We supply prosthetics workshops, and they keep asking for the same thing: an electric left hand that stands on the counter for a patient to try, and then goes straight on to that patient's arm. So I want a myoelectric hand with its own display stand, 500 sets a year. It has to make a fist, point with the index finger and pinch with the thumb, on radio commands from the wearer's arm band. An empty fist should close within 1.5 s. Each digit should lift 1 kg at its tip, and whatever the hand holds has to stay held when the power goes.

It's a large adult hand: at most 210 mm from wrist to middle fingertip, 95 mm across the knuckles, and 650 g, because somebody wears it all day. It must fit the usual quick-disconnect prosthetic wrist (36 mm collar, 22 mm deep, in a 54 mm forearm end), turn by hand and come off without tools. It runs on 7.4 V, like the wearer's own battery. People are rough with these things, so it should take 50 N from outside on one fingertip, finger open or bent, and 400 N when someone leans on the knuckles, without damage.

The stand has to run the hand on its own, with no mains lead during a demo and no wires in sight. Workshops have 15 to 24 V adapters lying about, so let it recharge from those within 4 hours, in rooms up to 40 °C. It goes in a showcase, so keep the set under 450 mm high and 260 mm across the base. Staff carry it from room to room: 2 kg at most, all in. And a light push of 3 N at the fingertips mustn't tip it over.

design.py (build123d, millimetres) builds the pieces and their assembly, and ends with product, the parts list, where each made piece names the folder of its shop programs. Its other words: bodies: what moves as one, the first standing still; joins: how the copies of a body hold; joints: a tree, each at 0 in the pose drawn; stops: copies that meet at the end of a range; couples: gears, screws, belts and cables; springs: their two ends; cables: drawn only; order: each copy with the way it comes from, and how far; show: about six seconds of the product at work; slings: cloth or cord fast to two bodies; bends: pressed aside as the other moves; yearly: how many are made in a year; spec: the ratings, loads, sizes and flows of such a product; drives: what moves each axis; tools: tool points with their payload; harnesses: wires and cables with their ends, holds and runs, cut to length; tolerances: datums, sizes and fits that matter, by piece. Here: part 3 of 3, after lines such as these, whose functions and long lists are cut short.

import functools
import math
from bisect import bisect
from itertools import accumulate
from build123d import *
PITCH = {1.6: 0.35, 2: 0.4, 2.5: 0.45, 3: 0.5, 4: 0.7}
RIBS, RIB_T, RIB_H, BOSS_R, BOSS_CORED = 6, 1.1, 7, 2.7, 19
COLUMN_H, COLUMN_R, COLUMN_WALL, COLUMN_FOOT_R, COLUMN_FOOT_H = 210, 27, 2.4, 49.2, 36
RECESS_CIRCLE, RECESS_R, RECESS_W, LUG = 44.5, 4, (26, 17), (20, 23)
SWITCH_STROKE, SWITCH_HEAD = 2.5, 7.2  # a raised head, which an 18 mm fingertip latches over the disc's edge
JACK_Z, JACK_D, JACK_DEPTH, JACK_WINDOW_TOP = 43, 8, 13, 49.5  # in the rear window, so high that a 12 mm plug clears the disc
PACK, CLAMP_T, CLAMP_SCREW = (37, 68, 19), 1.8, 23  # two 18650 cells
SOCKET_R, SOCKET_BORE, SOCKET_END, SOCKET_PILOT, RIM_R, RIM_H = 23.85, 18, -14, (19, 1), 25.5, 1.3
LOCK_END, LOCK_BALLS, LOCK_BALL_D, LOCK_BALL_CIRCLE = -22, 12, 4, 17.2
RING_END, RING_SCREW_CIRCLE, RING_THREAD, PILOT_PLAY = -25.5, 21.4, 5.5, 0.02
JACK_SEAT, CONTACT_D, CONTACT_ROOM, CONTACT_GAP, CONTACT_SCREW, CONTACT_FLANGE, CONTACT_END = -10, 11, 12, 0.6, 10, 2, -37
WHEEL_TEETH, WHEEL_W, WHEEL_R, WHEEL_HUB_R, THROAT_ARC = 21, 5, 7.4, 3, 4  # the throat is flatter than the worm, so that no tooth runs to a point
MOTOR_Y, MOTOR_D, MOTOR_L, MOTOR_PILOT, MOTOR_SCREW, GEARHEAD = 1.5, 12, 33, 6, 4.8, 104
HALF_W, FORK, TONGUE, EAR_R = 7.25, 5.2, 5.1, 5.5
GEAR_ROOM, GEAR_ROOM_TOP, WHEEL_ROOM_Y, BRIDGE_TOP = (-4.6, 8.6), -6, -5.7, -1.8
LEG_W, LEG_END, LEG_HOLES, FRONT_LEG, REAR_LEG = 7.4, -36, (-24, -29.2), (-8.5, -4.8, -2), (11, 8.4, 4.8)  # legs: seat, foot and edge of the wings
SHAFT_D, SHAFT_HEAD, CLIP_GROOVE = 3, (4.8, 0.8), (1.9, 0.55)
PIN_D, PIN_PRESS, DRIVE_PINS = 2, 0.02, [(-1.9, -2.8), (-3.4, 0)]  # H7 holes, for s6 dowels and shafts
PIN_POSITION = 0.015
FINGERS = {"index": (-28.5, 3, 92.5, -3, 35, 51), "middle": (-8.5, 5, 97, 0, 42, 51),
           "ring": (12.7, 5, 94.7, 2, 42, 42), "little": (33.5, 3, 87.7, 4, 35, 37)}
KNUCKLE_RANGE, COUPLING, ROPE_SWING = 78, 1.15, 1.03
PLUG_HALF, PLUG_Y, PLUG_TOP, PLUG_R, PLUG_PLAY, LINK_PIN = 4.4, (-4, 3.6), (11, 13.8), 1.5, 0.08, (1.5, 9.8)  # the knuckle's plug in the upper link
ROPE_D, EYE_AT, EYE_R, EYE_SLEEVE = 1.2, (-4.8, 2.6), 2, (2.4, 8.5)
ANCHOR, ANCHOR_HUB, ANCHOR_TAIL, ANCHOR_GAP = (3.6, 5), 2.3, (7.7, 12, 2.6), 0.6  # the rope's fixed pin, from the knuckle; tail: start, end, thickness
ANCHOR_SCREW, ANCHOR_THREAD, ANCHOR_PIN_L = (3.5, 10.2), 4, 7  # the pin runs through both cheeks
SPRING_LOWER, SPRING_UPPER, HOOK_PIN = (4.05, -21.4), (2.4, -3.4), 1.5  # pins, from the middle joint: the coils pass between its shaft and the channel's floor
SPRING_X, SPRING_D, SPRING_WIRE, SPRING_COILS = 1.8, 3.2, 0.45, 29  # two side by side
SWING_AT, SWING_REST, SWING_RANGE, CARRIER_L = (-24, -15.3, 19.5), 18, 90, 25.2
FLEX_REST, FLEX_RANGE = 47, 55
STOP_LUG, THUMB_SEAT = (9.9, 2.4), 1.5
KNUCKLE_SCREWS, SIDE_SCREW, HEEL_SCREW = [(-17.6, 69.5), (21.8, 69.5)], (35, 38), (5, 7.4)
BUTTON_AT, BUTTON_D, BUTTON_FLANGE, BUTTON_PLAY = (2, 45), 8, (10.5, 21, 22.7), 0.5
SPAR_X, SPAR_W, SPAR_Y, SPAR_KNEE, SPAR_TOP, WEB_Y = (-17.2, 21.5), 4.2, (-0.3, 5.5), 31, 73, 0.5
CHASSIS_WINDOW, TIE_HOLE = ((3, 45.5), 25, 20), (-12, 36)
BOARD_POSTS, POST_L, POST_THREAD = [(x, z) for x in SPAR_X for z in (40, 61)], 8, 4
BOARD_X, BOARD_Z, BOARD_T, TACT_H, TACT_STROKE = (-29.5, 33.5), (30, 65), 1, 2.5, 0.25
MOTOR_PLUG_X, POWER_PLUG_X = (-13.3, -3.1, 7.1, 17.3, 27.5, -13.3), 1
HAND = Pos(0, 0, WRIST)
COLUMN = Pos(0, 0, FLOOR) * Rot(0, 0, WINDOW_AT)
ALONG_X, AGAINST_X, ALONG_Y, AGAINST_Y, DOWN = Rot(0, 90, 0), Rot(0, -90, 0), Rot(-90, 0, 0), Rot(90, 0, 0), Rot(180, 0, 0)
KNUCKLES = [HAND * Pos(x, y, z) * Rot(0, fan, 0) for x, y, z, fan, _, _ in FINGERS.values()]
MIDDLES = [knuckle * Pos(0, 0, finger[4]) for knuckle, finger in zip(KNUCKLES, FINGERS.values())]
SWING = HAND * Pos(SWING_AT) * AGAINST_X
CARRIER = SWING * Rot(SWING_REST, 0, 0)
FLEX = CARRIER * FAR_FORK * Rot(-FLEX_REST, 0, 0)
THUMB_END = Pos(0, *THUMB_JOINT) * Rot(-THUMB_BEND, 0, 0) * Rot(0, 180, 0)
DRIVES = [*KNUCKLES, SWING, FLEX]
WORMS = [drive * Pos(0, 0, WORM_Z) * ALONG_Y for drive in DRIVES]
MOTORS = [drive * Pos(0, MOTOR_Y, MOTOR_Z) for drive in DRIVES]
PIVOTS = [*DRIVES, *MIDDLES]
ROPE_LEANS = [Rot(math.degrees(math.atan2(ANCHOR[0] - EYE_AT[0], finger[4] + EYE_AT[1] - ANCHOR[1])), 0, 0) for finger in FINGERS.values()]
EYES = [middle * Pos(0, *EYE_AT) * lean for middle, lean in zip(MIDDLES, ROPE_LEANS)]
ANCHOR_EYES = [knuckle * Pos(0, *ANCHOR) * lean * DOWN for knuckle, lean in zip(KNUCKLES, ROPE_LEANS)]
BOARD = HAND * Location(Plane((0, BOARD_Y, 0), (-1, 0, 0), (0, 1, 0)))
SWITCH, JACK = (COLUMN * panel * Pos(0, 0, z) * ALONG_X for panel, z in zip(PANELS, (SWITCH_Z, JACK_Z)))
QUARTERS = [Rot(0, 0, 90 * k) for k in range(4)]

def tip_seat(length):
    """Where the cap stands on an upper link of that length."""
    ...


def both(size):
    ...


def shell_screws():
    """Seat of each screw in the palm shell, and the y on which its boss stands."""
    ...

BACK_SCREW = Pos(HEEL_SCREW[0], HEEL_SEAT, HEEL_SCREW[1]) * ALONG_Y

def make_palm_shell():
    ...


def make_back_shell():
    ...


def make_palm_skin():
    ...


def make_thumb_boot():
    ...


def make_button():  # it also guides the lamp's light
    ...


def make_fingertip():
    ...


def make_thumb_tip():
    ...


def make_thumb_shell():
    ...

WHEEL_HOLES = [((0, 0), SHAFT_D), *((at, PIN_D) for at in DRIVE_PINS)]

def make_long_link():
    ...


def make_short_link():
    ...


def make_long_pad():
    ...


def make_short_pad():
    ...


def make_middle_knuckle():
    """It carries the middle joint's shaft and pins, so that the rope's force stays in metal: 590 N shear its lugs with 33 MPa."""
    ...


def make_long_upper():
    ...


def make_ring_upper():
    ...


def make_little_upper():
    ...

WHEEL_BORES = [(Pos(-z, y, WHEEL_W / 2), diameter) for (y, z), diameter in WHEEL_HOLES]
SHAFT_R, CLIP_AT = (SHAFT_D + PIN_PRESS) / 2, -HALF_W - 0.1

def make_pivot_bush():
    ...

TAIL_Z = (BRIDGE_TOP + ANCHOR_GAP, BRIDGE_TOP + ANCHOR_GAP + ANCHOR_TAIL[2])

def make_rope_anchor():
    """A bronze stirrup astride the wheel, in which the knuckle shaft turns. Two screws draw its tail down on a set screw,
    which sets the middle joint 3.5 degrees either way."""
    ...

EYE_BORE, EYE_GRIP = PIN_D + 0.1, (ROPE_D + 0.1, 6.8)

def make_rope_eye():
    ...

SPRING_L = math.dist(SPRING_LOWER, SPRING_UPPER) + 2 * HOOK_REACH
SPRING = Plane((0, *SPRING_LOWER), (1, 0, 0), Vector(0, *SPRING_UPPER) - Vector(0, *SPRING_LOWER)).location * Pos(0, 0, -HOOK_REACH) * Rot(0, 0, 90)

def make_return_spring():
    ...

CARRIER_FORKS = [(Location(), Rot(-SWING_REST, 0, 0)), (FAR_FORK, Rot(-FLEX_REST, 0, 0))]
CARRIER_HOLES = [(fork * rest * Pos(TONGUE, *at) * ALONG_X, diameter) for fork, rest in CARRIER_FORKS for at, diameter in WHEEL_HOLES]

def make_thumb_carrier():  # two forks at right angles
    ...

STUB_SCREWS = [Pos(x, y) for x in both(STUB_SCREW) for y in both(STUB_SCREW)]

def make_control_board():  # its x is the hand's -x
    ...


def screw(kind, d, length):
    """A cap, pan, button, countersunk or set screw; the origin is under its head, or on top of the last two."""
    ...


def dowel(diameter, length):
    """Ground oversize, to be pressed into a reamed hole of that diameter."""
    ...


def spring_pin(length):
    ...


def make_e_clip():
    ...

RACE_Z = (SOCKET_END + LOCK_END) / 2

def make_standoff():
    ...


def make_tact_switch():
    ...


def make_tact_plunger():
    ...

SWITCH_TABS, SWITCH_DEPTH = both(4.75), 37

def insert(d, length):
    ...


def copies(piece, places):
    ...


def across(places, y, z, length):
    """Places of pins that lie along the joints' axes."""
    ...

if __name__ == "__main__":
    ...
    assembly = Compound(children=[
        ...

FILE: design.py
        *copies(make_e_clip(), [p * ALONG_X * Pos(0, 0, CLIP_AT - CLIP_GROOVE[1]) for p in PIVOTS]),  # Shaft clip
        *copies(make_pivot_bush(), [p * way * Pos(0, 0, -HALF_W) for p in PIVOTS for way in (ALONG_X, AGAINST_X)]),  # Pivot bush
        *copies(make_rope_anchor(), KNUCKLES),  # Rope anchor
        *copies(dowel(PIN_D, ANCHOR_PIN_L), across(KNUCKLES, *ANCHOR, ANCHOR_PIN_L)),  # Anchor pin
        *copies(screw("cap", 1.6, 6), [p * Pos(x, ANCHOR_SCREW[1], TAIL_Z[1]) for p in KNUCKLES for x in both(ANCHOR_SCREW[0])]),  # Anchor screw
        *copies(screw("set", 2, 3), [p * Pos(0, ANCHOR_SCREW[1], BRIDGE_TOP + 3) for p in KNUCKLES]),  # Set screw
        *copies(make_short_link(), KNUCKLES[::3]),  # Short link
        *copies(make_long_link(), KNUCKLES[1:3]),  # Long link
        *copies(make_short_pad(), KNUCKLES[::3]),  # Short pad
        *copies(make_long_pad(), KNUCKLES[1:3]),  # Long pad
        *copies(make_middle_knuckle(), MIDDLES),  # Middle knuckle
        *copies(make_long_upper(), MIDDLES[:2]),  # Long upper link
        MIDDLES[2] * make_ring_upper(),  # Ring upper link-1
        MIDDLES[3] * make_little_upper(),  # Little upper link-1
        *copies(spring_pin(14), across(MIDDLES, *LINK_PIN, 14)),  # Link pin
        *copies(make_fingertip(), [p * tip_seat(finger[5]) for p, finger in zip(MIDDLES, FINGERS.values())]),  # Fingertip
        *copies(make_rope_eye(), EYES + ANCHOR_EYES),  # Rope eye
        *copies(dowel(PIN_D, 10), across(MIDDLES, *EYE_AT, 10)),  # Eye pin
        *copies(make_return_spring(), [p * Pos(x, 0) * SPRING for p in MIDDLES for x in both(SPRING_X)]),  # Return spring
        *copies(spring_pin(14), across(MIDDLES, *SPRING_LOWER, 14)),  # Lower hook pin
        *copies(spring_pin(10), across(MIDDLES, *SPRING_UPPER, 10)),  # Upper hook pin
        CARRIER * make_thumb_carrier(),  # Thumb carrier-1
        FLEX * make_thumb_shell(),  # Thumb shell-1
        *copies(screw("sunk", 2, 5), [FLEX * Pos(0, FRONT_LEG[0] - THUMB_SEAT, z) * AGAINST_Y for z in LEG_HOLES]),  # Thumb screw
        FLEX * THUMB_END * make_thumb_tip(),  # Thumb tip-1
        *copies(make_standoff(), [HAND * Pos(x, SPAR_Y[1], z) * ALONG_Y for x, z in BOARD_POSTS]),  # Standoff
        BOARD * make_control_board(),  # Control board-1
        *copies(screw("pan", 2, 5), [BOARD * Pos(-x, z, BOARD_T) for x, z in BOARD_POSTS]),  # Board screw
        BOARD * Pos(-BUTTON_AT[0], BUTTON_AT[1], BOARD_T) * make_tact_switch(),  # Mode switch-1
        BOARD * Pos(-BUTTON_AT[0], BUTTON_AT[1], BOARD_T) * make_tact_plunger(),  # Mode plunger-1
        HAND * Pos(BUTTON_AT[0], 0, BUTTON_AT[1]) * ALONG_Y * make_button(),  # Button-1
        HAND * make_back_shell(),  # Back shell-1
        *copies(insert(2, 4), [HAND * Pos(x, SPAR_Y[1], z) * AGAINST_Y for x, z in KNUCKLE_SCREWS]),  # Shell insert
        HAND * make_palm_shell(),  # Palm shell-1
        *copies(screw("cap", 2, 20), [HAND * seat for seat, _ in shell_screws()[:2]]),  # Knuckle screw
        HAND * shell_screws()[2][0] * screw("cap", 2, 10),  # Side screw-1
        *copies(screw("cap", 2, 8), [HAND * shell_screws()[3][0], HAND * BACK_SCREW]),  # Heel screw
        HAND * make_palm_skin(),  # Palm skin-1
        HAND * make_thumb_boot(),  # Thumb boot-1
    ])


# The product

def spot(place, x=0.0, y=0.0, z=0.0):
    return [round(v, 4) for v in (place * Pos(x, y, z)).position]


def way(place, x=0.0, y=0.0, z=0.0):
    return [round(v, 6) for v in (place * Pos(x, y, z)).position - place.position]


def several(name, count, first=1):
    return [f"{name}-{first + k}" for k in range(count)]


def put(names, direction, travel=25):
    return {"put": [names] if isinstance(names, str) else names, "from": direction, "travel": travel}


def made(material, finish, *names):
    return {name: {"folder": name.lower().replace(" ", "_"), "material": material, "finish": finish} for name in names}


def bought(what, *names, **more):
    return {name: {"bought": what, **more} for name in names}


def thread(male, d, start, end, x=0.0, y=0.0, pitch=None):
    return {"male": male, "d": d, "pitch": pitch or PITCH[d], "from": [x, y, start], "to": [x, y, end]}


GEARMOTOR = f"coreless DC gear motor 12 mm, 7.4 V 24000 rpm, 2.2 A stall, planetary gearbox {GEARHEAD}:1, Hall encoder, six leads"
# The hand is turned over the coupling's ratchet, which slips before anything is overloaded. It comes off only when it is turned on past a hard detent at either end
COUPLING_UNIT, WRIST_RANGE = "quick-disconnect prosthetic wrist coupling, Ottobock 10S4 pattern, with locking ball ring and 1.5 N m ratchet", 330
PUSH_SWITCH = "push switch 19 mm with flange, latching, raised head, 10 A"
GREY, RUBBER, ANODISED = "#55565e plastic", "#5a5b63 rubber", "#4b4e57 anodised aluminium"
PIECES = {
    **made("PC-ABS", "#4a4d58 plastic", "Base disc", "Column"),
    **made("PC-ABS", GREY, "Palm shell", "Back shell"),
    **made("PA6-GF30", GREY, "Thumb shell", "Long upper link", "Ring upper link", "Little upper link"),
    **made("TPU", RUBBER, "Long pad", "Short pad"),
    **made("PA12", "dark grey plastic", "Battery clamp"),
    **made("silicone", RUBBER, "Palm skin", "Thumb boot", "Thumb tip", "Fingertip"),
    **made("aluminium 7075-T6", ANODISED, "Knuckle frame", "Long link", "Short link", "Middle knuckle"),
    **made("aluminium 7075-T6", "nickel", "Wrist stub"),
    **made("aluminium 7075-T6", "aluminium", "Motor mount", "Swing mount", "Thumb carrier", "Chassis", "Wrist block"),
    **made("aluminium 6061-T6", "aluminium", "Wrist socket"),
    **made("stainless steel 420", "stainless steel", "Pivot shaft"),
    **made("stainless steel 304", "stainless steel", "Rope eye"),
    **made("alloy steel 42CrMo4", "steel", "Worm", "Bevel gear"),
    **made("phosphor bronze", "#34363c paint", "Bearing cover", "Rope anchor"),
    **made("phosphor bronze", "bronze", "Worm wheel", "Pivot bush"),
    **made("spring steel", "steel", "Return spring"),
    **made("mild steel S235", "zinc steel", "Base plate"),
    **made("acrylic", "clear", "Button"),
    **made("FR4", "green plastic", "Control board", "Charger board"),
    **bought(GEARMOTOR, "Gearmotor", material="steel", finish="nickel", grams=17, threads=[thread(False, 1.6, 0, -3.5, x) for x in both(MOTOR_SCREW)]),
    **bought(GEARMOTOR, "Motor shaft", material="steel", finish="steel", grams=0.5),
    **bought("thrust ball bearing F3-8M, 3 x 8 x 3.5", "Thrust shaft washer", "Thrust housing washer", material="bearing steel 100Cr6", finish="steel"),
    **bought("shim ring 3 x 6 x 0.2, steel, DIN 988", "Worm shim", material="steel", finish="steel"),
    **bought(COUPLING_UNIT, "Wrist lock", material="steel", finish="blackened steel", grams=25,
             threads=[thread(False, 3, SOCKET_END, LOCK_END, p.position.X, p.position.Y) for p in STUB_SCREWS]),
    **bought(COUPLING_UNIT, "Coupling ring", material="steel", finish="steel", grams=40, threads=[thread(False, 2, RING_END, LOCK_END - 0.05, x) for x in both(CONTACT_SCREW)]),
    **bought("plug of a coaxial wrist slip ring, 4 poles, 10 A, with XT30 socket", "Contact plug", material="PA6", finish="black plastic", grams=8),
    **bought("jack of a coaxial wrist slip ring, 4 poles, 10 A, with leads", "Contact jack", material="PA6", finish="black plastic", grams=3),
    **bought("lithium-ion battery pack 2S 18650, 7.4 V 2600 mAh, cells rated for charging up to 60 C, with 10 A protection, balancer, 10k thermistor and a charging lead fused at 2 A", "Battery",
             material="PVC", finish="blue plastic", grams=98),
    **bought(PUSH_SWITCH, "Power switch", material="stainless steel 304", finish="dark grey paint", grams=22),

    **bought(PUSH_SWITCH, "Power button", material="stainless steel 304", finish="dark grey paint", grams=3),
    **bought("JACK 5.5x2.1", "Charge socket"),
    **bought("panel nut M8 x 1", "Socket nut", material="brass", finish="nickel", threads=[thread(False, JACK_D, 0, 2, pitch=1)]),
    **bought("tactile switch PTS810, 4 N, 16 V 50 mA", "Mode switch", "Mode plunger", material="PA6", finish="black plastic"),
    **bought("male-female hexagon standoff M2 x 8 + 3, 4 across flats, brass", "Standoff", material="brass", finish="brass",
             threads=[thread(True, 2, 0, -3), thread(False, 2, POST_L, POST_L - 5)]),
    **bought("female hexagon standoff M3 x 20, 5.5 across flats, brass", "Pillar", material="brass", finish="brass", threads=[thread(False, 3, 0, LUG[0])]),
    **bought("hardened oversize dowel pin 2.02 x 10", "Drive pin", "Eye pin", material="hardened steel", finish="steel"),
    **bought(f"hardened oversize dowel pin 2.02 x {ANCHOR_PIN_L}", "Anchor pin", material="hardened steel", finish="steel"),
    **bought("coiled spring pin ISO 8750 1.5 x 10", "Upper hook pin", material="spring steel", finish="steel"),
    **bought("coiled spring pin ISO 8750 1.5 x 14", "Lower hook pin", "Link pin", material="spring steel", finish="steel"),
    **bought("DIN6799 1.9", "Shaft clip"),
    **bought("countersunk screw ISO 7046 M1.6 x 5, 8.8, black", "Cover screw", material="steel", finish="blackened steel", threads=[thread(True, 1.6, -0.7, -5)]),
    **bought("ISO4762 M1.6x5", "Mount screw"),
    **bought("ISO4762 M1.6x6", "Anchor screw", finish="blackened steel"),
    **bought("ISO4026 M2x3", "Set screw", finish="blackened steel"),
    **bought("countersunk screw ISO 7046 M1.6 x 5", "Motor screw", material="steel", finish="steel", threads=[thread(True, 1.6, -0.7, -5)]),
    **bought("ISO10642 M2x6", "Leg screw"),
    **bought("ISO10642 M2x5", "Thumb screw"),
    **bought("ISO10642 M2x8", "Swing screw"),
    **bought("ISO7045 M2x5", "Board screw"),
    **bought("ISO4762 M2x8", "Heel screw", finish="blackened steel"),
    **bought("ISO4762 M2x10", "Side screw", finish="blackened steel"),
    **bought("ISO4762 M2x20", "Knuckle screw"),
    **bought("ISO4762 M2x5", "Contact screw"),
    **bought("ISO4762 M2.5x16", "Ring screw"),
    **bought("ISO4762 M3x30", "Stub screw"),
    **bought("ISO10642 M2.5x8", "Rim screw", finish="stainless steel"),
    **bought("ISO7380 M3x8", "Column screw", "Pillar screw", finish="blackened steel"),
    **bought("TAPPING 2.9x9.5", "Plate screw", "Clamp screw"),
    **bought("TAPPING 2.2x6.5", "Switch screw", "Charger screw", finish="blackened steel"),
    **bought("INSERT M2x4", "Shell insert"),
    **bought("FOOT 12x3", "Foot"),
}

UP, BELOW, BEFORE, BEHIND = [0, 0, 1], [0, 0, -1], [0, -1, 0], [0, 1, 0]
AXES = [*FINGERS, "thumb swing", "thumb flexion"]
RANGES = [KNUCKLE_RANGE] * 4 + [SWING_RANGE, FLEX_RANGE]
MOUNTS = [*several("Motor mount", 4), "Swing mount-1", "Motor mount-5"]
LOWERS = ["Short link-1", "Long link-1", "Long link-2", "Short link-2"]
UPPERS = ["Long upper link-1", "Long upper link-2", "Ring upper link-1", "Little upper link-1"]

bodies = {
    "stand": [],
    "palm": ["Wrist lock-1", "Wrist stub-1", "Contact jack-1", "Wrist block-1", *several("Stub screw", 4), "Chassis-1",
             *several("Leg screw", 8), *several("Swing screw", 2), *several("Standoff", 4), "Control board-1", *several("Board screw", 4), "Mode switch-1", "Back shell-1",
             *several("Shell insert", 2), "Palm shell-1", *several("Knuckle screw", 2), "Side screw-1", *several("Heel screw", 2), "Palm skin-1", "Thumb boot-1"],
    "power button": ["Power button-1"],
    "mode button": ["Button-1", "Mode plunger-1"],  # the button only rests on the switch's plunger
    "thumb carrier": ["Thumb carrier-1"],
    "thumb": ["Thumb shell-1", "Thumb tip-1", *several("Thumb screw", 2)],
}
joins = [["Contact jack-1", "Wrist stub-1", "glue"],
         ["Mode switch-1", "Control board-1", "solder"], ["Thumb tip-1", "Thumb shell-1", "snap"], ["Palm skin-1", "Palm shell-1", "snap"],
         *(["Thumb boot-1", seat, "snap"] for seat in ("Thumb shell-1", "Palm shell-1", "Back shell-1", "Chassis-1")),
         *([name, "Base plate-1", "glue"] for name in several("Foot", RIBS)),
         *([name, "Back shell-1", "press"] for name in several("Shell insert", 2))]  # the knurled inserts are melted in
joints = [{"name": "wrist", "type": "hinge", "on": "stand", "moves": "palm", "at": spot(HAND, z=RACE_Z), "axis": UP,
           "range": [*both(WRIST_RANGE)], "holds_by": ["Coupling ring-1", "Wrist lock-1"]},
          {"name": "power", "type": "slide", "on": "stand", "moves": "power button", "at": spot(SWITCH), "axis": way(SWITCH, z=-1), "range": [0, SWITCH_STROKE]},
          {"name": "mode", "type": "slide", "on": "palm", "moves": "mode button", "at": spot(HAND, BUTTON_AT[0], BUTTON_FLANGE[2], BUTTON_AT[1]), "axis": BEFORE, "range": [0, TACT_STROKE]}]
couples, drives, ropes, springs, stops = [], [], [], [], []


def pair(name, n):
    return several(name, 2, 2 * n - 1)


def bush_steps(n, host):
    joins.extend([bush, host, "press"] for bush in pair("Pivot bush", n))
    return [put(bush, way(PIVOTS[n - 1], side)) for bush, side in zip(pair("Pivot bush", n), (-1, 1))]


def shaft_steps(n, link):
    joins.append([f"Pivot shaft-{n}", link, "press"])
    return [put(f"Pivot shaft-{n}", way(PIVOTS[n - 1], 1)), put(f"Shaft clip-{n}", way(PIVOTS[n - 1], z=1), 6)]


def drive_module(n, case, output):
    """Enters the bodies, joints and gearing of one module, and gives the steps that build it."""
    name, place, frame = AXES[n - 1], DRIVES[n - 1], f"Knuckle frame-{n}"
    inner, outer, covers, (driven, driver) = (pair(piece, n) for piece in ("Thrust shaft washer", "Thrust housing washer", "Bearing cover", "Bevel gear"))
    cover_screws, mount_screws = several("Cover screw", 4, 4 * n - 3), several("Mount screw", 4, 4 * n - 3)
    bodies[case] += [frame, MOUNTS[n - 1], f"Gearmotor-{n}", *outer, *covers, *cover_screws, *mount_screws, *pair("Motor screw", n), *pair("Pivot bush", n)]
    bodies.setdefault(output, []).extend([f"Worm wheel-{n}", *pair("Drive pin", n), f"Pivot shaft-{n}", f"Shaft clip-{n}"])
    bodies[f"{name} worm"], bodies[f"{name} motor"] = [f"Worm-{n}", driven, f"Worm shim-{n}", *inner], [f"Motor shaft-{n}", driver]
    joins.extend([*([r, f"Worm-{n}", "press"] for r in inner), [driven, f"Worm-{n}", "glue"], [driver, f"Motor shaft-{n}", "glue"],
                  *([pin, f"Worm wheel-{n}", "press"] for pin in (*pair("Drive pin", n), f"Pivot shaft-{n}"))])
    stops.append({"joint": name, "at": 0, "between": [LOWERS[n - 1] if name in FINGERS else "Thumb carrier-1", frame]})
    on, moves, sense = (output, case, -1) if case == "thumb" else (case, output, 1)
    first = {"after": {"thumb swing": 60}} if case == "thumb" else {}  # spread out, the thumb meets the side of the palm at 47 degrees
    joints.extend([
        {"name": name, "type": "hinge", "on": on, "moves": moves, "at": spot(place), "axis": way(place, sense), "range": [0, RANGES[n - 1]], **first},
        {"name": f"{name} worm", "type": "hinge", "on": case, "moves": f"{name} worm", "at": spot(WORMS[n - 1]), "axis": way(place, y=1)},
        {"name": f"{name} motor", "type": "hinge", "on": case, "moves": f"{name} motor", "at": spot(MOTORS[n - 1]), "axis": way(place, z=1)}])
    couples.extend([{"follows": f"{name} worm", "drive": name, "ratio": -WHEEL_TEETH, "between": [f"Worm-{n}", f"Worm wheel-{n}"]},
                    {"follows": f"{name} motor", "drive": f"{name} worm", "ratio": 1, "between": [driver, driven]}])
    # 2.94 mN m an ampere, 0.4 A without end and a mean of 1 A for the seconds of a stroke, less 0.05 A idle,
    # through 104 x 21 at 0.73 (planets) x 0.92 (bevels) x 0.92 (the worm's bearings) x 0.4 (greased worm).
    # The motor rests once a grip is shut. There is no brake but the self-locking worm
    drives.append({"joint": name, "by": [f"Gearmotor-{n}", f"Motor shaft-{n}"], "rated": 0.55, "peak": 1.5, "speed": 65, "brake": True})
    ahead, back, above, under = way(place, y=-1), way(place, y=1), way(place, z=1), way(place, z=-1)
    # the driven bevel lies in a nest while the worm goes through it; retaining compound is wicked in, and the end play is gauged for the shim.
    # The thrust bearings come apart: both shaft washers are pressed on with an anvil under the worm, before the housing washers go in
    return [put(frame, above), *bush_steps(n, frame),
            {"put": [driven], "path": [way(place, y=-0.5), way(place, z=-20)]}, put(f"Worm-{n}", ahead),
            put(inner[0], ahead), put(f"Worm shim-{n}", back), put(inner[1], back), put(outer[0], ahead), put(outer[1], back),
            put(covers[0], ahead), put(cover_screws[:2], ahead), put(covers[1], back), put(cover_screws[2:], back),
            {"group": f"{name} gearmotor", "steps": [put(MOUNTS[n - 1], above), put([f"Gearmotor-{n}", f"Motor shaft-{n}"], under), put(pair("Motor screw", n), above), put(driver, above)]},
            put(f"@{name} gearmotor", under), put(mount_screws, under)]


def finger(n, name):
    """Enters one finger, and gives the group that builds it."""
    knuckle, middle, lower, upper = KNUCKLES[n - 1], MIDDLES[n - 1], LOWERS[n - 1], UPPERS[n - 1]
    eye, anchor_eye, anchor, second_eye = EYES[n - 1], ANCHOR_EYES[n - 1], f"Rope anchor-{n}", f"Rope eye-{len(FINGERS) + n}"
    pad, pivot, hub = lower.replace("link", "pad"), len(DRIVES) + n, f"Middle knuckle-{n}"
    module = drive_module(n, "palm", f"{name} lower")
    bodies["palm"] += [anchor, f"Anchor pin-{n}", f"Set screw-{n}", *pair("Anchor screw", n)]
    bodies[f"{name} lower"] += [lower, pad, f"Lower hook pin-{n}", *pair("Return spring", n), *pair("Pivot bush", pivot)]
    bodies[f"{name} upper"] = [hub, upper, f"Link pin-{n}", f"Fingertip-{n}", f"Eye pin-{n}", f"Upper hook pin-{n}", f"Pivot shaft-{pivot}", f"Shaft clip-{pivot}"]
    bodies[f"{name} eye"], bodies[f"{name} anchor eye"] = [f"Rope eye-{n}"], [second_eye]
    joins.extend([[f"Anchor pin-{n}", anchor, "press"], *([pin, lower, "press"] for pin in pair("Drive pin", n)), [f"Lower hook pin-{n}", lower, "press"], [pad, lower, "snap"],
                  [f"Eye pin-{n}", hub, "press"], [f"Upper hook pin-{n}", hub, "press"], *([f"Link pin-{n}", host, "press"] for host in (hub, upper)), [f"Fingertip-{n}", upper, "snap"]])
    side, above, under, ahead = way(knuckle, 1), way(knuckle, z=1), way(knuckle, z=-1), way(knuckle, y=-1)
    joints.extend([{"name": f"{name} middle joint", "type": "hinge", "on": f"{name} lower", "moves": f"{name} upper", "at": spot(middle), "axis": side, "range": [0, 90]},
                   {"name": f"{name} eye", "type": "hinge", "on": f"{name} upper", "moves": f"{name} eye", "at": spot(eye), "axis": side, "range": [-90, 0]},
                   {"name": f"{name} anchor eye", "type": "hinge", "on": "palm", "moves": f"{name} anchor eye", "at": spot(anchor_eye), "axis": side, "range": [0, 85]}])
    # the rope pulls the middle joint shut, and both eyes swivel to stay in line with it: the ratios are means
    couples.extend({"follows": f"{name} {joint}", "drive": name, "ratio": ratio, "cable": True}
                   for joint, ratio in (("middle joint", COUPLING), ("anchor eye", ROPE_SWING), ("eye", round(ROPE_SWING - 1 - COUPLING, 2))))
    for spring, place in zip(pair("Return spring", n), (middle * Pos(x, 0) * SPRING for x in both(SPRING_X))):
        springs.append({"copy": spring, "from": [f"{name} lower", spot(place)], "to": [f"{name} upper", spot(place, z=SPRING_L)]})
    # 7 x 7 steel rope, 1100 N, swaged into both eyes in a length fixture. It runs straight across the middle of the lower link's channel and touches nothing.
    # The motor pulls it with 200 N at most, and it goes slack at a knock on the finger's back. It is drawn on to the pins
    length = (eye.position - anchor_eye.position).length
    ropes.append({"d": ROPE_D, "finish": "steel", "through": [[body, spot(place, z=-z), way(eye, z=1)] for body, place, z in (
        ("palm", anchor_eye, 0), (f"{name} anchor eye", anchor_eye, EYE_BORE / 2), (f"{name} anchor eye", anchor_eye, EYE_SLEEVE[1]),
        (f"{name} lower", eye, length / 2), (f"{name} eye", eye, EYE_SLEEVE[1]), (f"{name} eye", eye, EYE_BORE / 2), (f"{name} upper", eye, 0))]})
    outward = way(middle * tip_seat(FINGERS[name][5]), z=1)
    tip = {"group": f"{name} tip", "steps": [put(hub, above), put(f"Rope eye-{n}", ahead), put(f"Eye pin-{n}", side), *(put(spring, under) for spring in pair("Return spring", n)),
                                             put(f"Upper hook pin-{n}", side), put(upper, above), put(f"Link pin-{n}", side), put(f"Fingertip-{n}", outward)]}
    stirrup = {"group": f"{name} anchor", "steps": [put(anchor, above), put(second_eye, above), put(f"Anchor pin-{n}", side), put(f"Set screw-{n}", above)]}
    # a slave pin lines up link, anchor and wheel while the drive pins are pressed flush; the knuckle shaft pushes it out
    links = {"group": f"{name} links", "steps": [
        put(lower, above), *bush_steps(pivot, lower), tip, put(f"@{name} tip", above), *shaft_steps(pivot, hub), put(f"Lower hook pin-{n}", side),
        stirrup, put(f"@{name} anchor", under), put(f"Worm wheel-{n}", under), put(pair("Drive pin", n), side), put(pad, ahead)]}
    return {"group": name, "steps": [*module, links, put(f"@{name} links", above), *shaft_steps(n, lower), put(pair("Anchor screw", n), above, 8)]}


def thumb():
    """Enters the thumb, and gives the group that builds it."""
    joins.extend([pin, "Thumb carrier-1", "press"] for n in (5, 6) for pin in pair("Drive pin", n))
    wheels = [step for n, (fork, _) in enumerate(CARRIER_FORKS, 5)
              for step in (put(f"Worm wheel-{n}", way(CARRIER * fork, z=-1)), put(pair("Drive pin", n), way(CARRIER * fork, 1)))]
    return {"group": "thumb", "steps": [
        put("Thumb carrier-1", UP), *wheels,
        {"group": "swing drive", "steps": drive_module(5, "palm", "thumb carrier")}, put("@swing drive", way(SWING, z=-1)), *shaft_steps(5, "Thumb carrier-1"),
        {"group": "flexion drive", "steps": drive_module(6, "thumb", "thumb carrier")}, put("@flexion drive", way(FLEX, z=-1)), *shaft_steps(6, "Thumb carrier-1"),
        put("Thumb shell-1", way(FLEX, z=-1), 40), put(several("Thumb screw", 2), way(FLEX, y=-1), 8), put("Thumb tip-1", way(FLEX * THUMB_END, z=1))]}


# Screws in metal go in with medium threadlocker, but those that touch PC-ABS have a nylon patch, since the liquid cracks it.
# Gears, bearings, all pivots, rope eyes and the wrist's collar are greased.
# The hand is built on its coupling, with the socket in a fixture.
hand = [
    put("Wrist socket-1", UP), put(["Coupling ring-1", "Wrist lock-1"], BELOW), put(several("Ring screw", 4), BELOW),
    put("Wrist stub-1", UP), put("Contact jack-1", UP), put("Wrist block-1", UP), put("Chassis-1", UP), put(several("Stub screw", 4), UP, 35),
    put("Contact plug-1", BELOW, 35), put(several("Contact screw", 2), BELOW),
    *(step for n, name in enumerate(FINGERS, 1) for step in (finger(n, name), put(f"@{name}", BEHIND, 40), put(pair("Leg screw", n), BEFORE))),
    thumb(), put("@thumb", BEFORE, 40), put(several("Swing screw", 2), BEHIND),
    put(several("Standoff", 4), BEHIND),
    {"group": "board", "steps": [put("Control board-1", BEHIND), put(["Mode switch-1", "Mode plunger-1"], BEHIND)]}, put("@board", BEHIND), put(several("Board screw", 4), BEHIND),
    {"group": "front", "steps": [put("Palm shell-1", BEFORE), put("Palm skin-1", BEFORE)]}, put("@front", BEFORE, 60),
    put(["Side screw-1", "Heel screw-1"], BEFORE), put("Thumb boot-1", way(FLEX, z=-1), 130),
    {"group": "back", "steps": [put("Back shell-1", BEHIND), put(several("Shell insert", 2), BEFORE), put("Button-1", BEFORE, 45)]},
    put("@back", BEHIND, 50), put("Heel screw-2", BEHIND), put(several("Knuckle screw", 2), BEFORE),
]
order = [
    put("Base plate-1", UP), put(several("Foot", RIBS), BELOW), put(several("Pillar", 4), UP), put(several("Pillar screw", 4), BELOW),
    put("Battery-1", UP), put("Battery clamp-1", UP), put(several("Clamp screw", 2), BELOW), put("Charger board-1", UP), put(several("Charger screw", 2), UP),
    {"group": "column", "steps": [
        put("Column-1", UP), put("Charge socket-1", way(JACK, z=1)), {"put": ["Socket nut-1"], "path": [way(JACK, z=-20), [0, 0, -60]]},
        put(["Power switch-1", "Power button-1"], way(SWITCH, z=1), 55), put(several("Switch screw", 2), way(SWITCH, z=1))]},
    put("@column", UP, 50), put(several("Column screw", 4), UP, 40), put("Base disc-1", UP, COLUMN_H + 10), put(several("Plate screw", RIBS), BELOW),
    {"group": "hand", "steps": hand}, put("@hand", UP, 45), *(put(f"Rim screw-{n}", way(place, 1)) for n, place in enumerate(QUARTERS, 1)),
]

# Wiring
WRIST_NETS, AMPS = ("VBAT", "GND", "CANH", "VBAT", "GND", "CANL"), 6.2  # all six motors at their limit
INLET_NETS, CHARGE_NETS = ("ADAPTER", "GND"), ("PACK", "NTC", "GND")
COLOURS = {"GND": "black", "CANH": "yellow", "CANL": "green", "NTC": "white"}


def wire(net, start, end, gauge, amps):
    return [net, start, end, f"AWG{gauge} silicone {COLOURS.get(net, 'red')}", amps]


def motor_nets(n):
    return f"M{n}_OUT1", f"M{n}_OUT2", "+3V3", "GND", f"M{n}_ENCA", f"M{n}_ENCB"


def motor_lead(n, run, holds=None, after="Board screw-1"):
    """The six wires that a motor comes with, ended in a keyed plug."""
    cores = (28, "red", 1), (28, "white", 1), (32, "blue", 0.01), (32, "black", 0.01), (32, "yellow", 0.001), (32, "green", 0.001)
    motor = MOTORS[n - 1]
    return {"name": f"{AXES[n - 1].capitalize()} lead", "after": after, "holds": holds or {}, "runs": [["motor", *run, "board"]],
            "ends": {"motor": {"on": f"Gearmotor-{n}", "by": "lead", "at": spot(motor, z=-MOTOR_L), "out": way(motor, z=-1), "row": way(motor, 1), "pitch": 1},
                     "board": {"board": "Control board-1", "ref": f"J{n}", "after": "Board screw-1", "keyed": "a numbered sleeve"}},
            "wires": [[net, f"motor.{k}", f"board.{k}", f"AWG{gauge} silicone {colour}", amps] for k, (net, (gauge, colour, amps)) in enumerate(zip(motor_nets(n), cores), 1)]}


THUMB_HOLDS = {"case": {"by": "tape", "on": "Gearmotor-6", "at": spot(FLEX, -3.6, 7.8, -46), "along": way(FLEX, z=1)},
               "frame": {"tie": "Knuckle frame-6", "at": spot(FLEX, -HALF_W - 1.2, -6, -15), "along": way(FLEX, z=1)},
               "chassis": {"tie": "Chassis-1", "at": spot(HAND, TIE_HOLE[0] - 1.8, -4.2, TIE_HOLE[1] - 4.2), "along": [0.92, 0, -0.4], "after": "Swing screw-1"}}
PACK_PLUG = spot(COLUMN, -12, 20, 52)
harnesses = [
    *(motor_lead(n, [36, spot(HAND, (MOTORS[n - 1].position.X + MOTOR_PLUG_X[n - 1]) / 2, 10.5, 22)]) for n in range(1, 5)),
    motor_lead(5, [48, spot(HAND, 34, -8, 19.5), spot(HAND, 31, 8, 20)]),
    motor_lead(6, [18, spot(FLEX, -1.8, 4.6, -56), "case", 36, spot(FLEX, -7.6, 1, -28), "frame", 55, spot(HAND, -30, -12, 33), "chassis", 34, spot(HAND, -8.5, 3, 27), spot(HAND, -11, 10, 21)], THUMB_HOLDS, "Shaft clip-6"),
    {"name": "Wrist lead", "after": "Board screw-1", "runs": [["jack", 25, "board"]],
     "ends": {"jack": {"on": "Contact jack-1", "by": "lead", "at": spot(HAND, y=1), "out": UP,
                       "pins": {str(k + 1): spot(HAND, 2 - 2 * (k % 3), 2 - 2 * (k // 3)) for k in range(len(WRIST_NETS))}},
              "board": {"board": "Control board-1", "ref": "J7", "fitted_in_place": True}},
     "wires": [wire(net, f"jack.{k}", f"board.{k}", *((28, 0.05) if "CAN" in net else (22, AMPS / 2))) for k, net in enumerate(WRIST_NETS, 1)]},
    {"name": "Battery lead", "after": "Charger screw-1", "runs": [["pack", 105, spot(COLUMN, 8, 40, 24), spot(COLUMN, 12, 22, 27), spot(COLUMN, -6, 6, 27), "plug"]],
     "ends": {"pack": {"on": "Battery-1", "by": "lead", "at": spot(COLUMN, 10, PACK[1] / 2, PACK[2] / 2), "out": way(COLUMN, y=1), "row": way(COLUMN, 1), "pitch": 2.5},
              "plug": {"by": "XT30", "mates": "Stand.pack", "at": PACK_PLUG, "out": BELOW, "row": way(COLUMN, 1)}},
     "wires": [wire(net, f"pack.{k}", f"plug.{k}", 18, AMPS) for k, net in enumerate(("PACK", "GND"), 1)]},
    {"name": "Charging lead", "after": "Charger screw-1", "runs": [["pack", 52, spot(COLUMN, 10, -40, 24), spot(COLUMN, 10, -35, 42), "charger"]],
     "ends": {"pack": {"on": "Battery-1", "by": "lead", "at": spot(COLUMN, 10, -PACK[1] / 2, PACK[2] / 2), "out": way(COLUMN, y=-1), "row": way(COLUMN, 1), "pitch": 1.6},
              "charger": {"board": "Charger board-1", "ref": "J2"}},
     "wires": [wire(net, f"pack.{k}", f"charger.{k}", 26, 0.001 if net == "NTC" else 1) for k, net in enumerate(CHARGE_NETS, 1)]},
    {"name": "Inlet lead", "after": "Switch screw-1", "runs": [["socket", 100, spot(COLUMN, -12, -4, 62), spot(COLUMN, -8, -12, 78), "charger"]],
     "ends": {"socket": {"on": "Charge socket-1", "by": "solder", "at": spot(JACK, z=-JACK_DEPTH), "out": way(JACK, z=-1), "row": way(JACK, y=1), "pitch": 4},
              "charger": {"board": "Charger board-1", "ref": "J1"}},
     "wires": [wire(net, f"socket.{k}", f"charger.{k}", 24, 0.8) for k, net in enumerate(INLET_NETS, 1)]},
    {"name": "Stand", "after": "Switch screw-1",
     "ends": {"pack": {"by": "XT30", "mates": "Battery lead.plug", "at": PACK_PLUG, "out": UP, "row": way(COLUMN, 1)},
              "switch": {"on": "Power switch-1", "by": "solder", "at": spot(SWITCH, -1.4, 0, 1.5 - SWITCH_DEPTH), "out": UP, "row": way(SWITCH, y=1), "pitch": 2 * SWITCH_TABS[1]},
              "wrist": {"on": "Contact plug-1", "by": "XT30", "at": spot(HAND, z=CONTACT_END), "out": BELOW, "row": [1, 0, 0]}},
     "holds": {"fork": {"at": spot(COLUMN, -6, 8, 88), "along": UP}, "wall": {"by": "tape", "on": "Column-1", "at": spot(COLUMN, -24.4, 0, 118), "along": UP}},
     "runs": [["pack", 32, "fork"], ["switch", 55, "fork"], ["fork", 40, "wall", 130, spot(COLUMN, 0, 17, 140), spot(COLUMN, 16, -4, 124), "wrist"]],
     "wires": [wire(*ends, 18, AMPS) for ends in (("PACK", "pack.1", "switch.1"), ("VBAT", "switch.2", "wrist.1"), ("GND", "pack.2", "wrist.2"))]},
]


def pinned(face, bores):
    """Two dowels and a shaft are pressed through wheel and link, so their bores are held close, from the cheek and the shaft's bore."""
    return {"general": "ISO 2768-mK", "datums": [face, spot(bores[0], SHAFT_D / 2)], "features": [{"at": spot(bore), "size": "H7", "position": PIN_POSITION} for bore in bores]}


CHEEKS = both(TONGUE - 0.6)
tolerances = {
    "Worm wheel": pinned([WHEEL_HUB_R, 0, WHEEL_W / 2], [place * Pos(0, 0, -WHEEL_W / 2) for place, _ in WHEEL_BORES]),
    **dict.fromkeys(("Long link", "Short link"), pinned([TONGUE, SHAFT_D, 0], [Pos(x, *at) * ALONG_X for at, _ in WHEEL_HOLES for x in CHEEKS])),
    "Thumb carrier": pinned([TONGUE, SHAFT_D, 0], [place * Pos(0, 0, x - TONGUE) for place, _ in CARRIER_HOLES for x in CHEEKS]),
}


def pose(seconds, fingers, swing, flexion):
    return {"move": dict(zip(AXES, [*fingers, swing, flexion])), "seconds": seconds}


product = {
    "name": "Myoelectric prosthetic hand on its display stand",
    "yearly": 500,
    "pieces": PIECES,
    "bodies": bodies,
    "joins": joins,
    "joints": joints,
    "stops": stops,
    "couples": couples,
    "drives": drives,
    "springs": springs,
    "tolerances": tolerances,
    # ADAPTER, 15 to 24 V 0.8 A: Charge socket and Inlet lead, to the Charger board. This gives the Battery 8.4 V 1 A through the Charging lead, and stops when its thermistor reads 55 degrees.
    # PACK, 7.4 V 10 A: Battery, through its own protection and the Battery lead.
    # VBAT and VM, 6 to 8.4 V, 6.2 A in a full grip: through the Power switch, which cuts all drives, the Stand harness, the slip ring, the Wrist lead, J7 and fuse F1 (8 A).
    # +3V3, 0.25 A: converter U8; feeds controller U7, radio U9, CAN U10 and the encoders.
    # Motors 1 to 6 (index, middle, ring, little, thumb swing, thumb flexion): bridges U1 to U6, which work down to 4.5 V, a mean of 1 A each at most,
    # through chokes L1 to L6, J1 to J6 and the lead of that name. Stall timer U11 shuts the bridges down without the controller.
    # Each Hall encoder reaches two inputs of U7 through the same lead; the Mode switch is on the board. The worms are the brakes.
    "harnesses": harnesses,
    "cables": ropes,
    "slings": [["Thumb boot-1", "palm", "thumb"]],  # a bellows, which folds and stretches
    "bends": [["Thumb boot-1", name] for body in ("thumb carrier", "thumb flexion worm", "thumb flexion motor") for name in bodies[body] if not name.endswith("-5")],
    "tools": [*({"on": f"Fingertip-{n}", "at": spot(middle * tip_seat(f[5]), 0, -6, 14), "payload_kg": 1} for n, (middle, f) in enumerate(zip(MIDDLES, FINGERS.values()), 1)),
              {"on": "Thumb tip-1", "at": spot(FLEX * THUMB_END, 0, -11, 14), "payload_kg": 1}],
    "order": order,
    "show": [pose(1.2, (78, 78, 78, 78), 0, 25), pose(1.2, (0, 78, 78, 78), 0, 25), pose(1.2, (0, 0, 0, 0), 66, 0), pose(0.8, (45, 8, 4, 0), 66, 22),
             pose(0.7, (0, 0, 0, 0), 90, 0), pose(0.9, (40, 42, 52, 62), 90, 18), pose(1.3, (0, 0, 0, 0), 0, 0)],
    "spec": {"grams": 1650, "volts": 7.4},
}
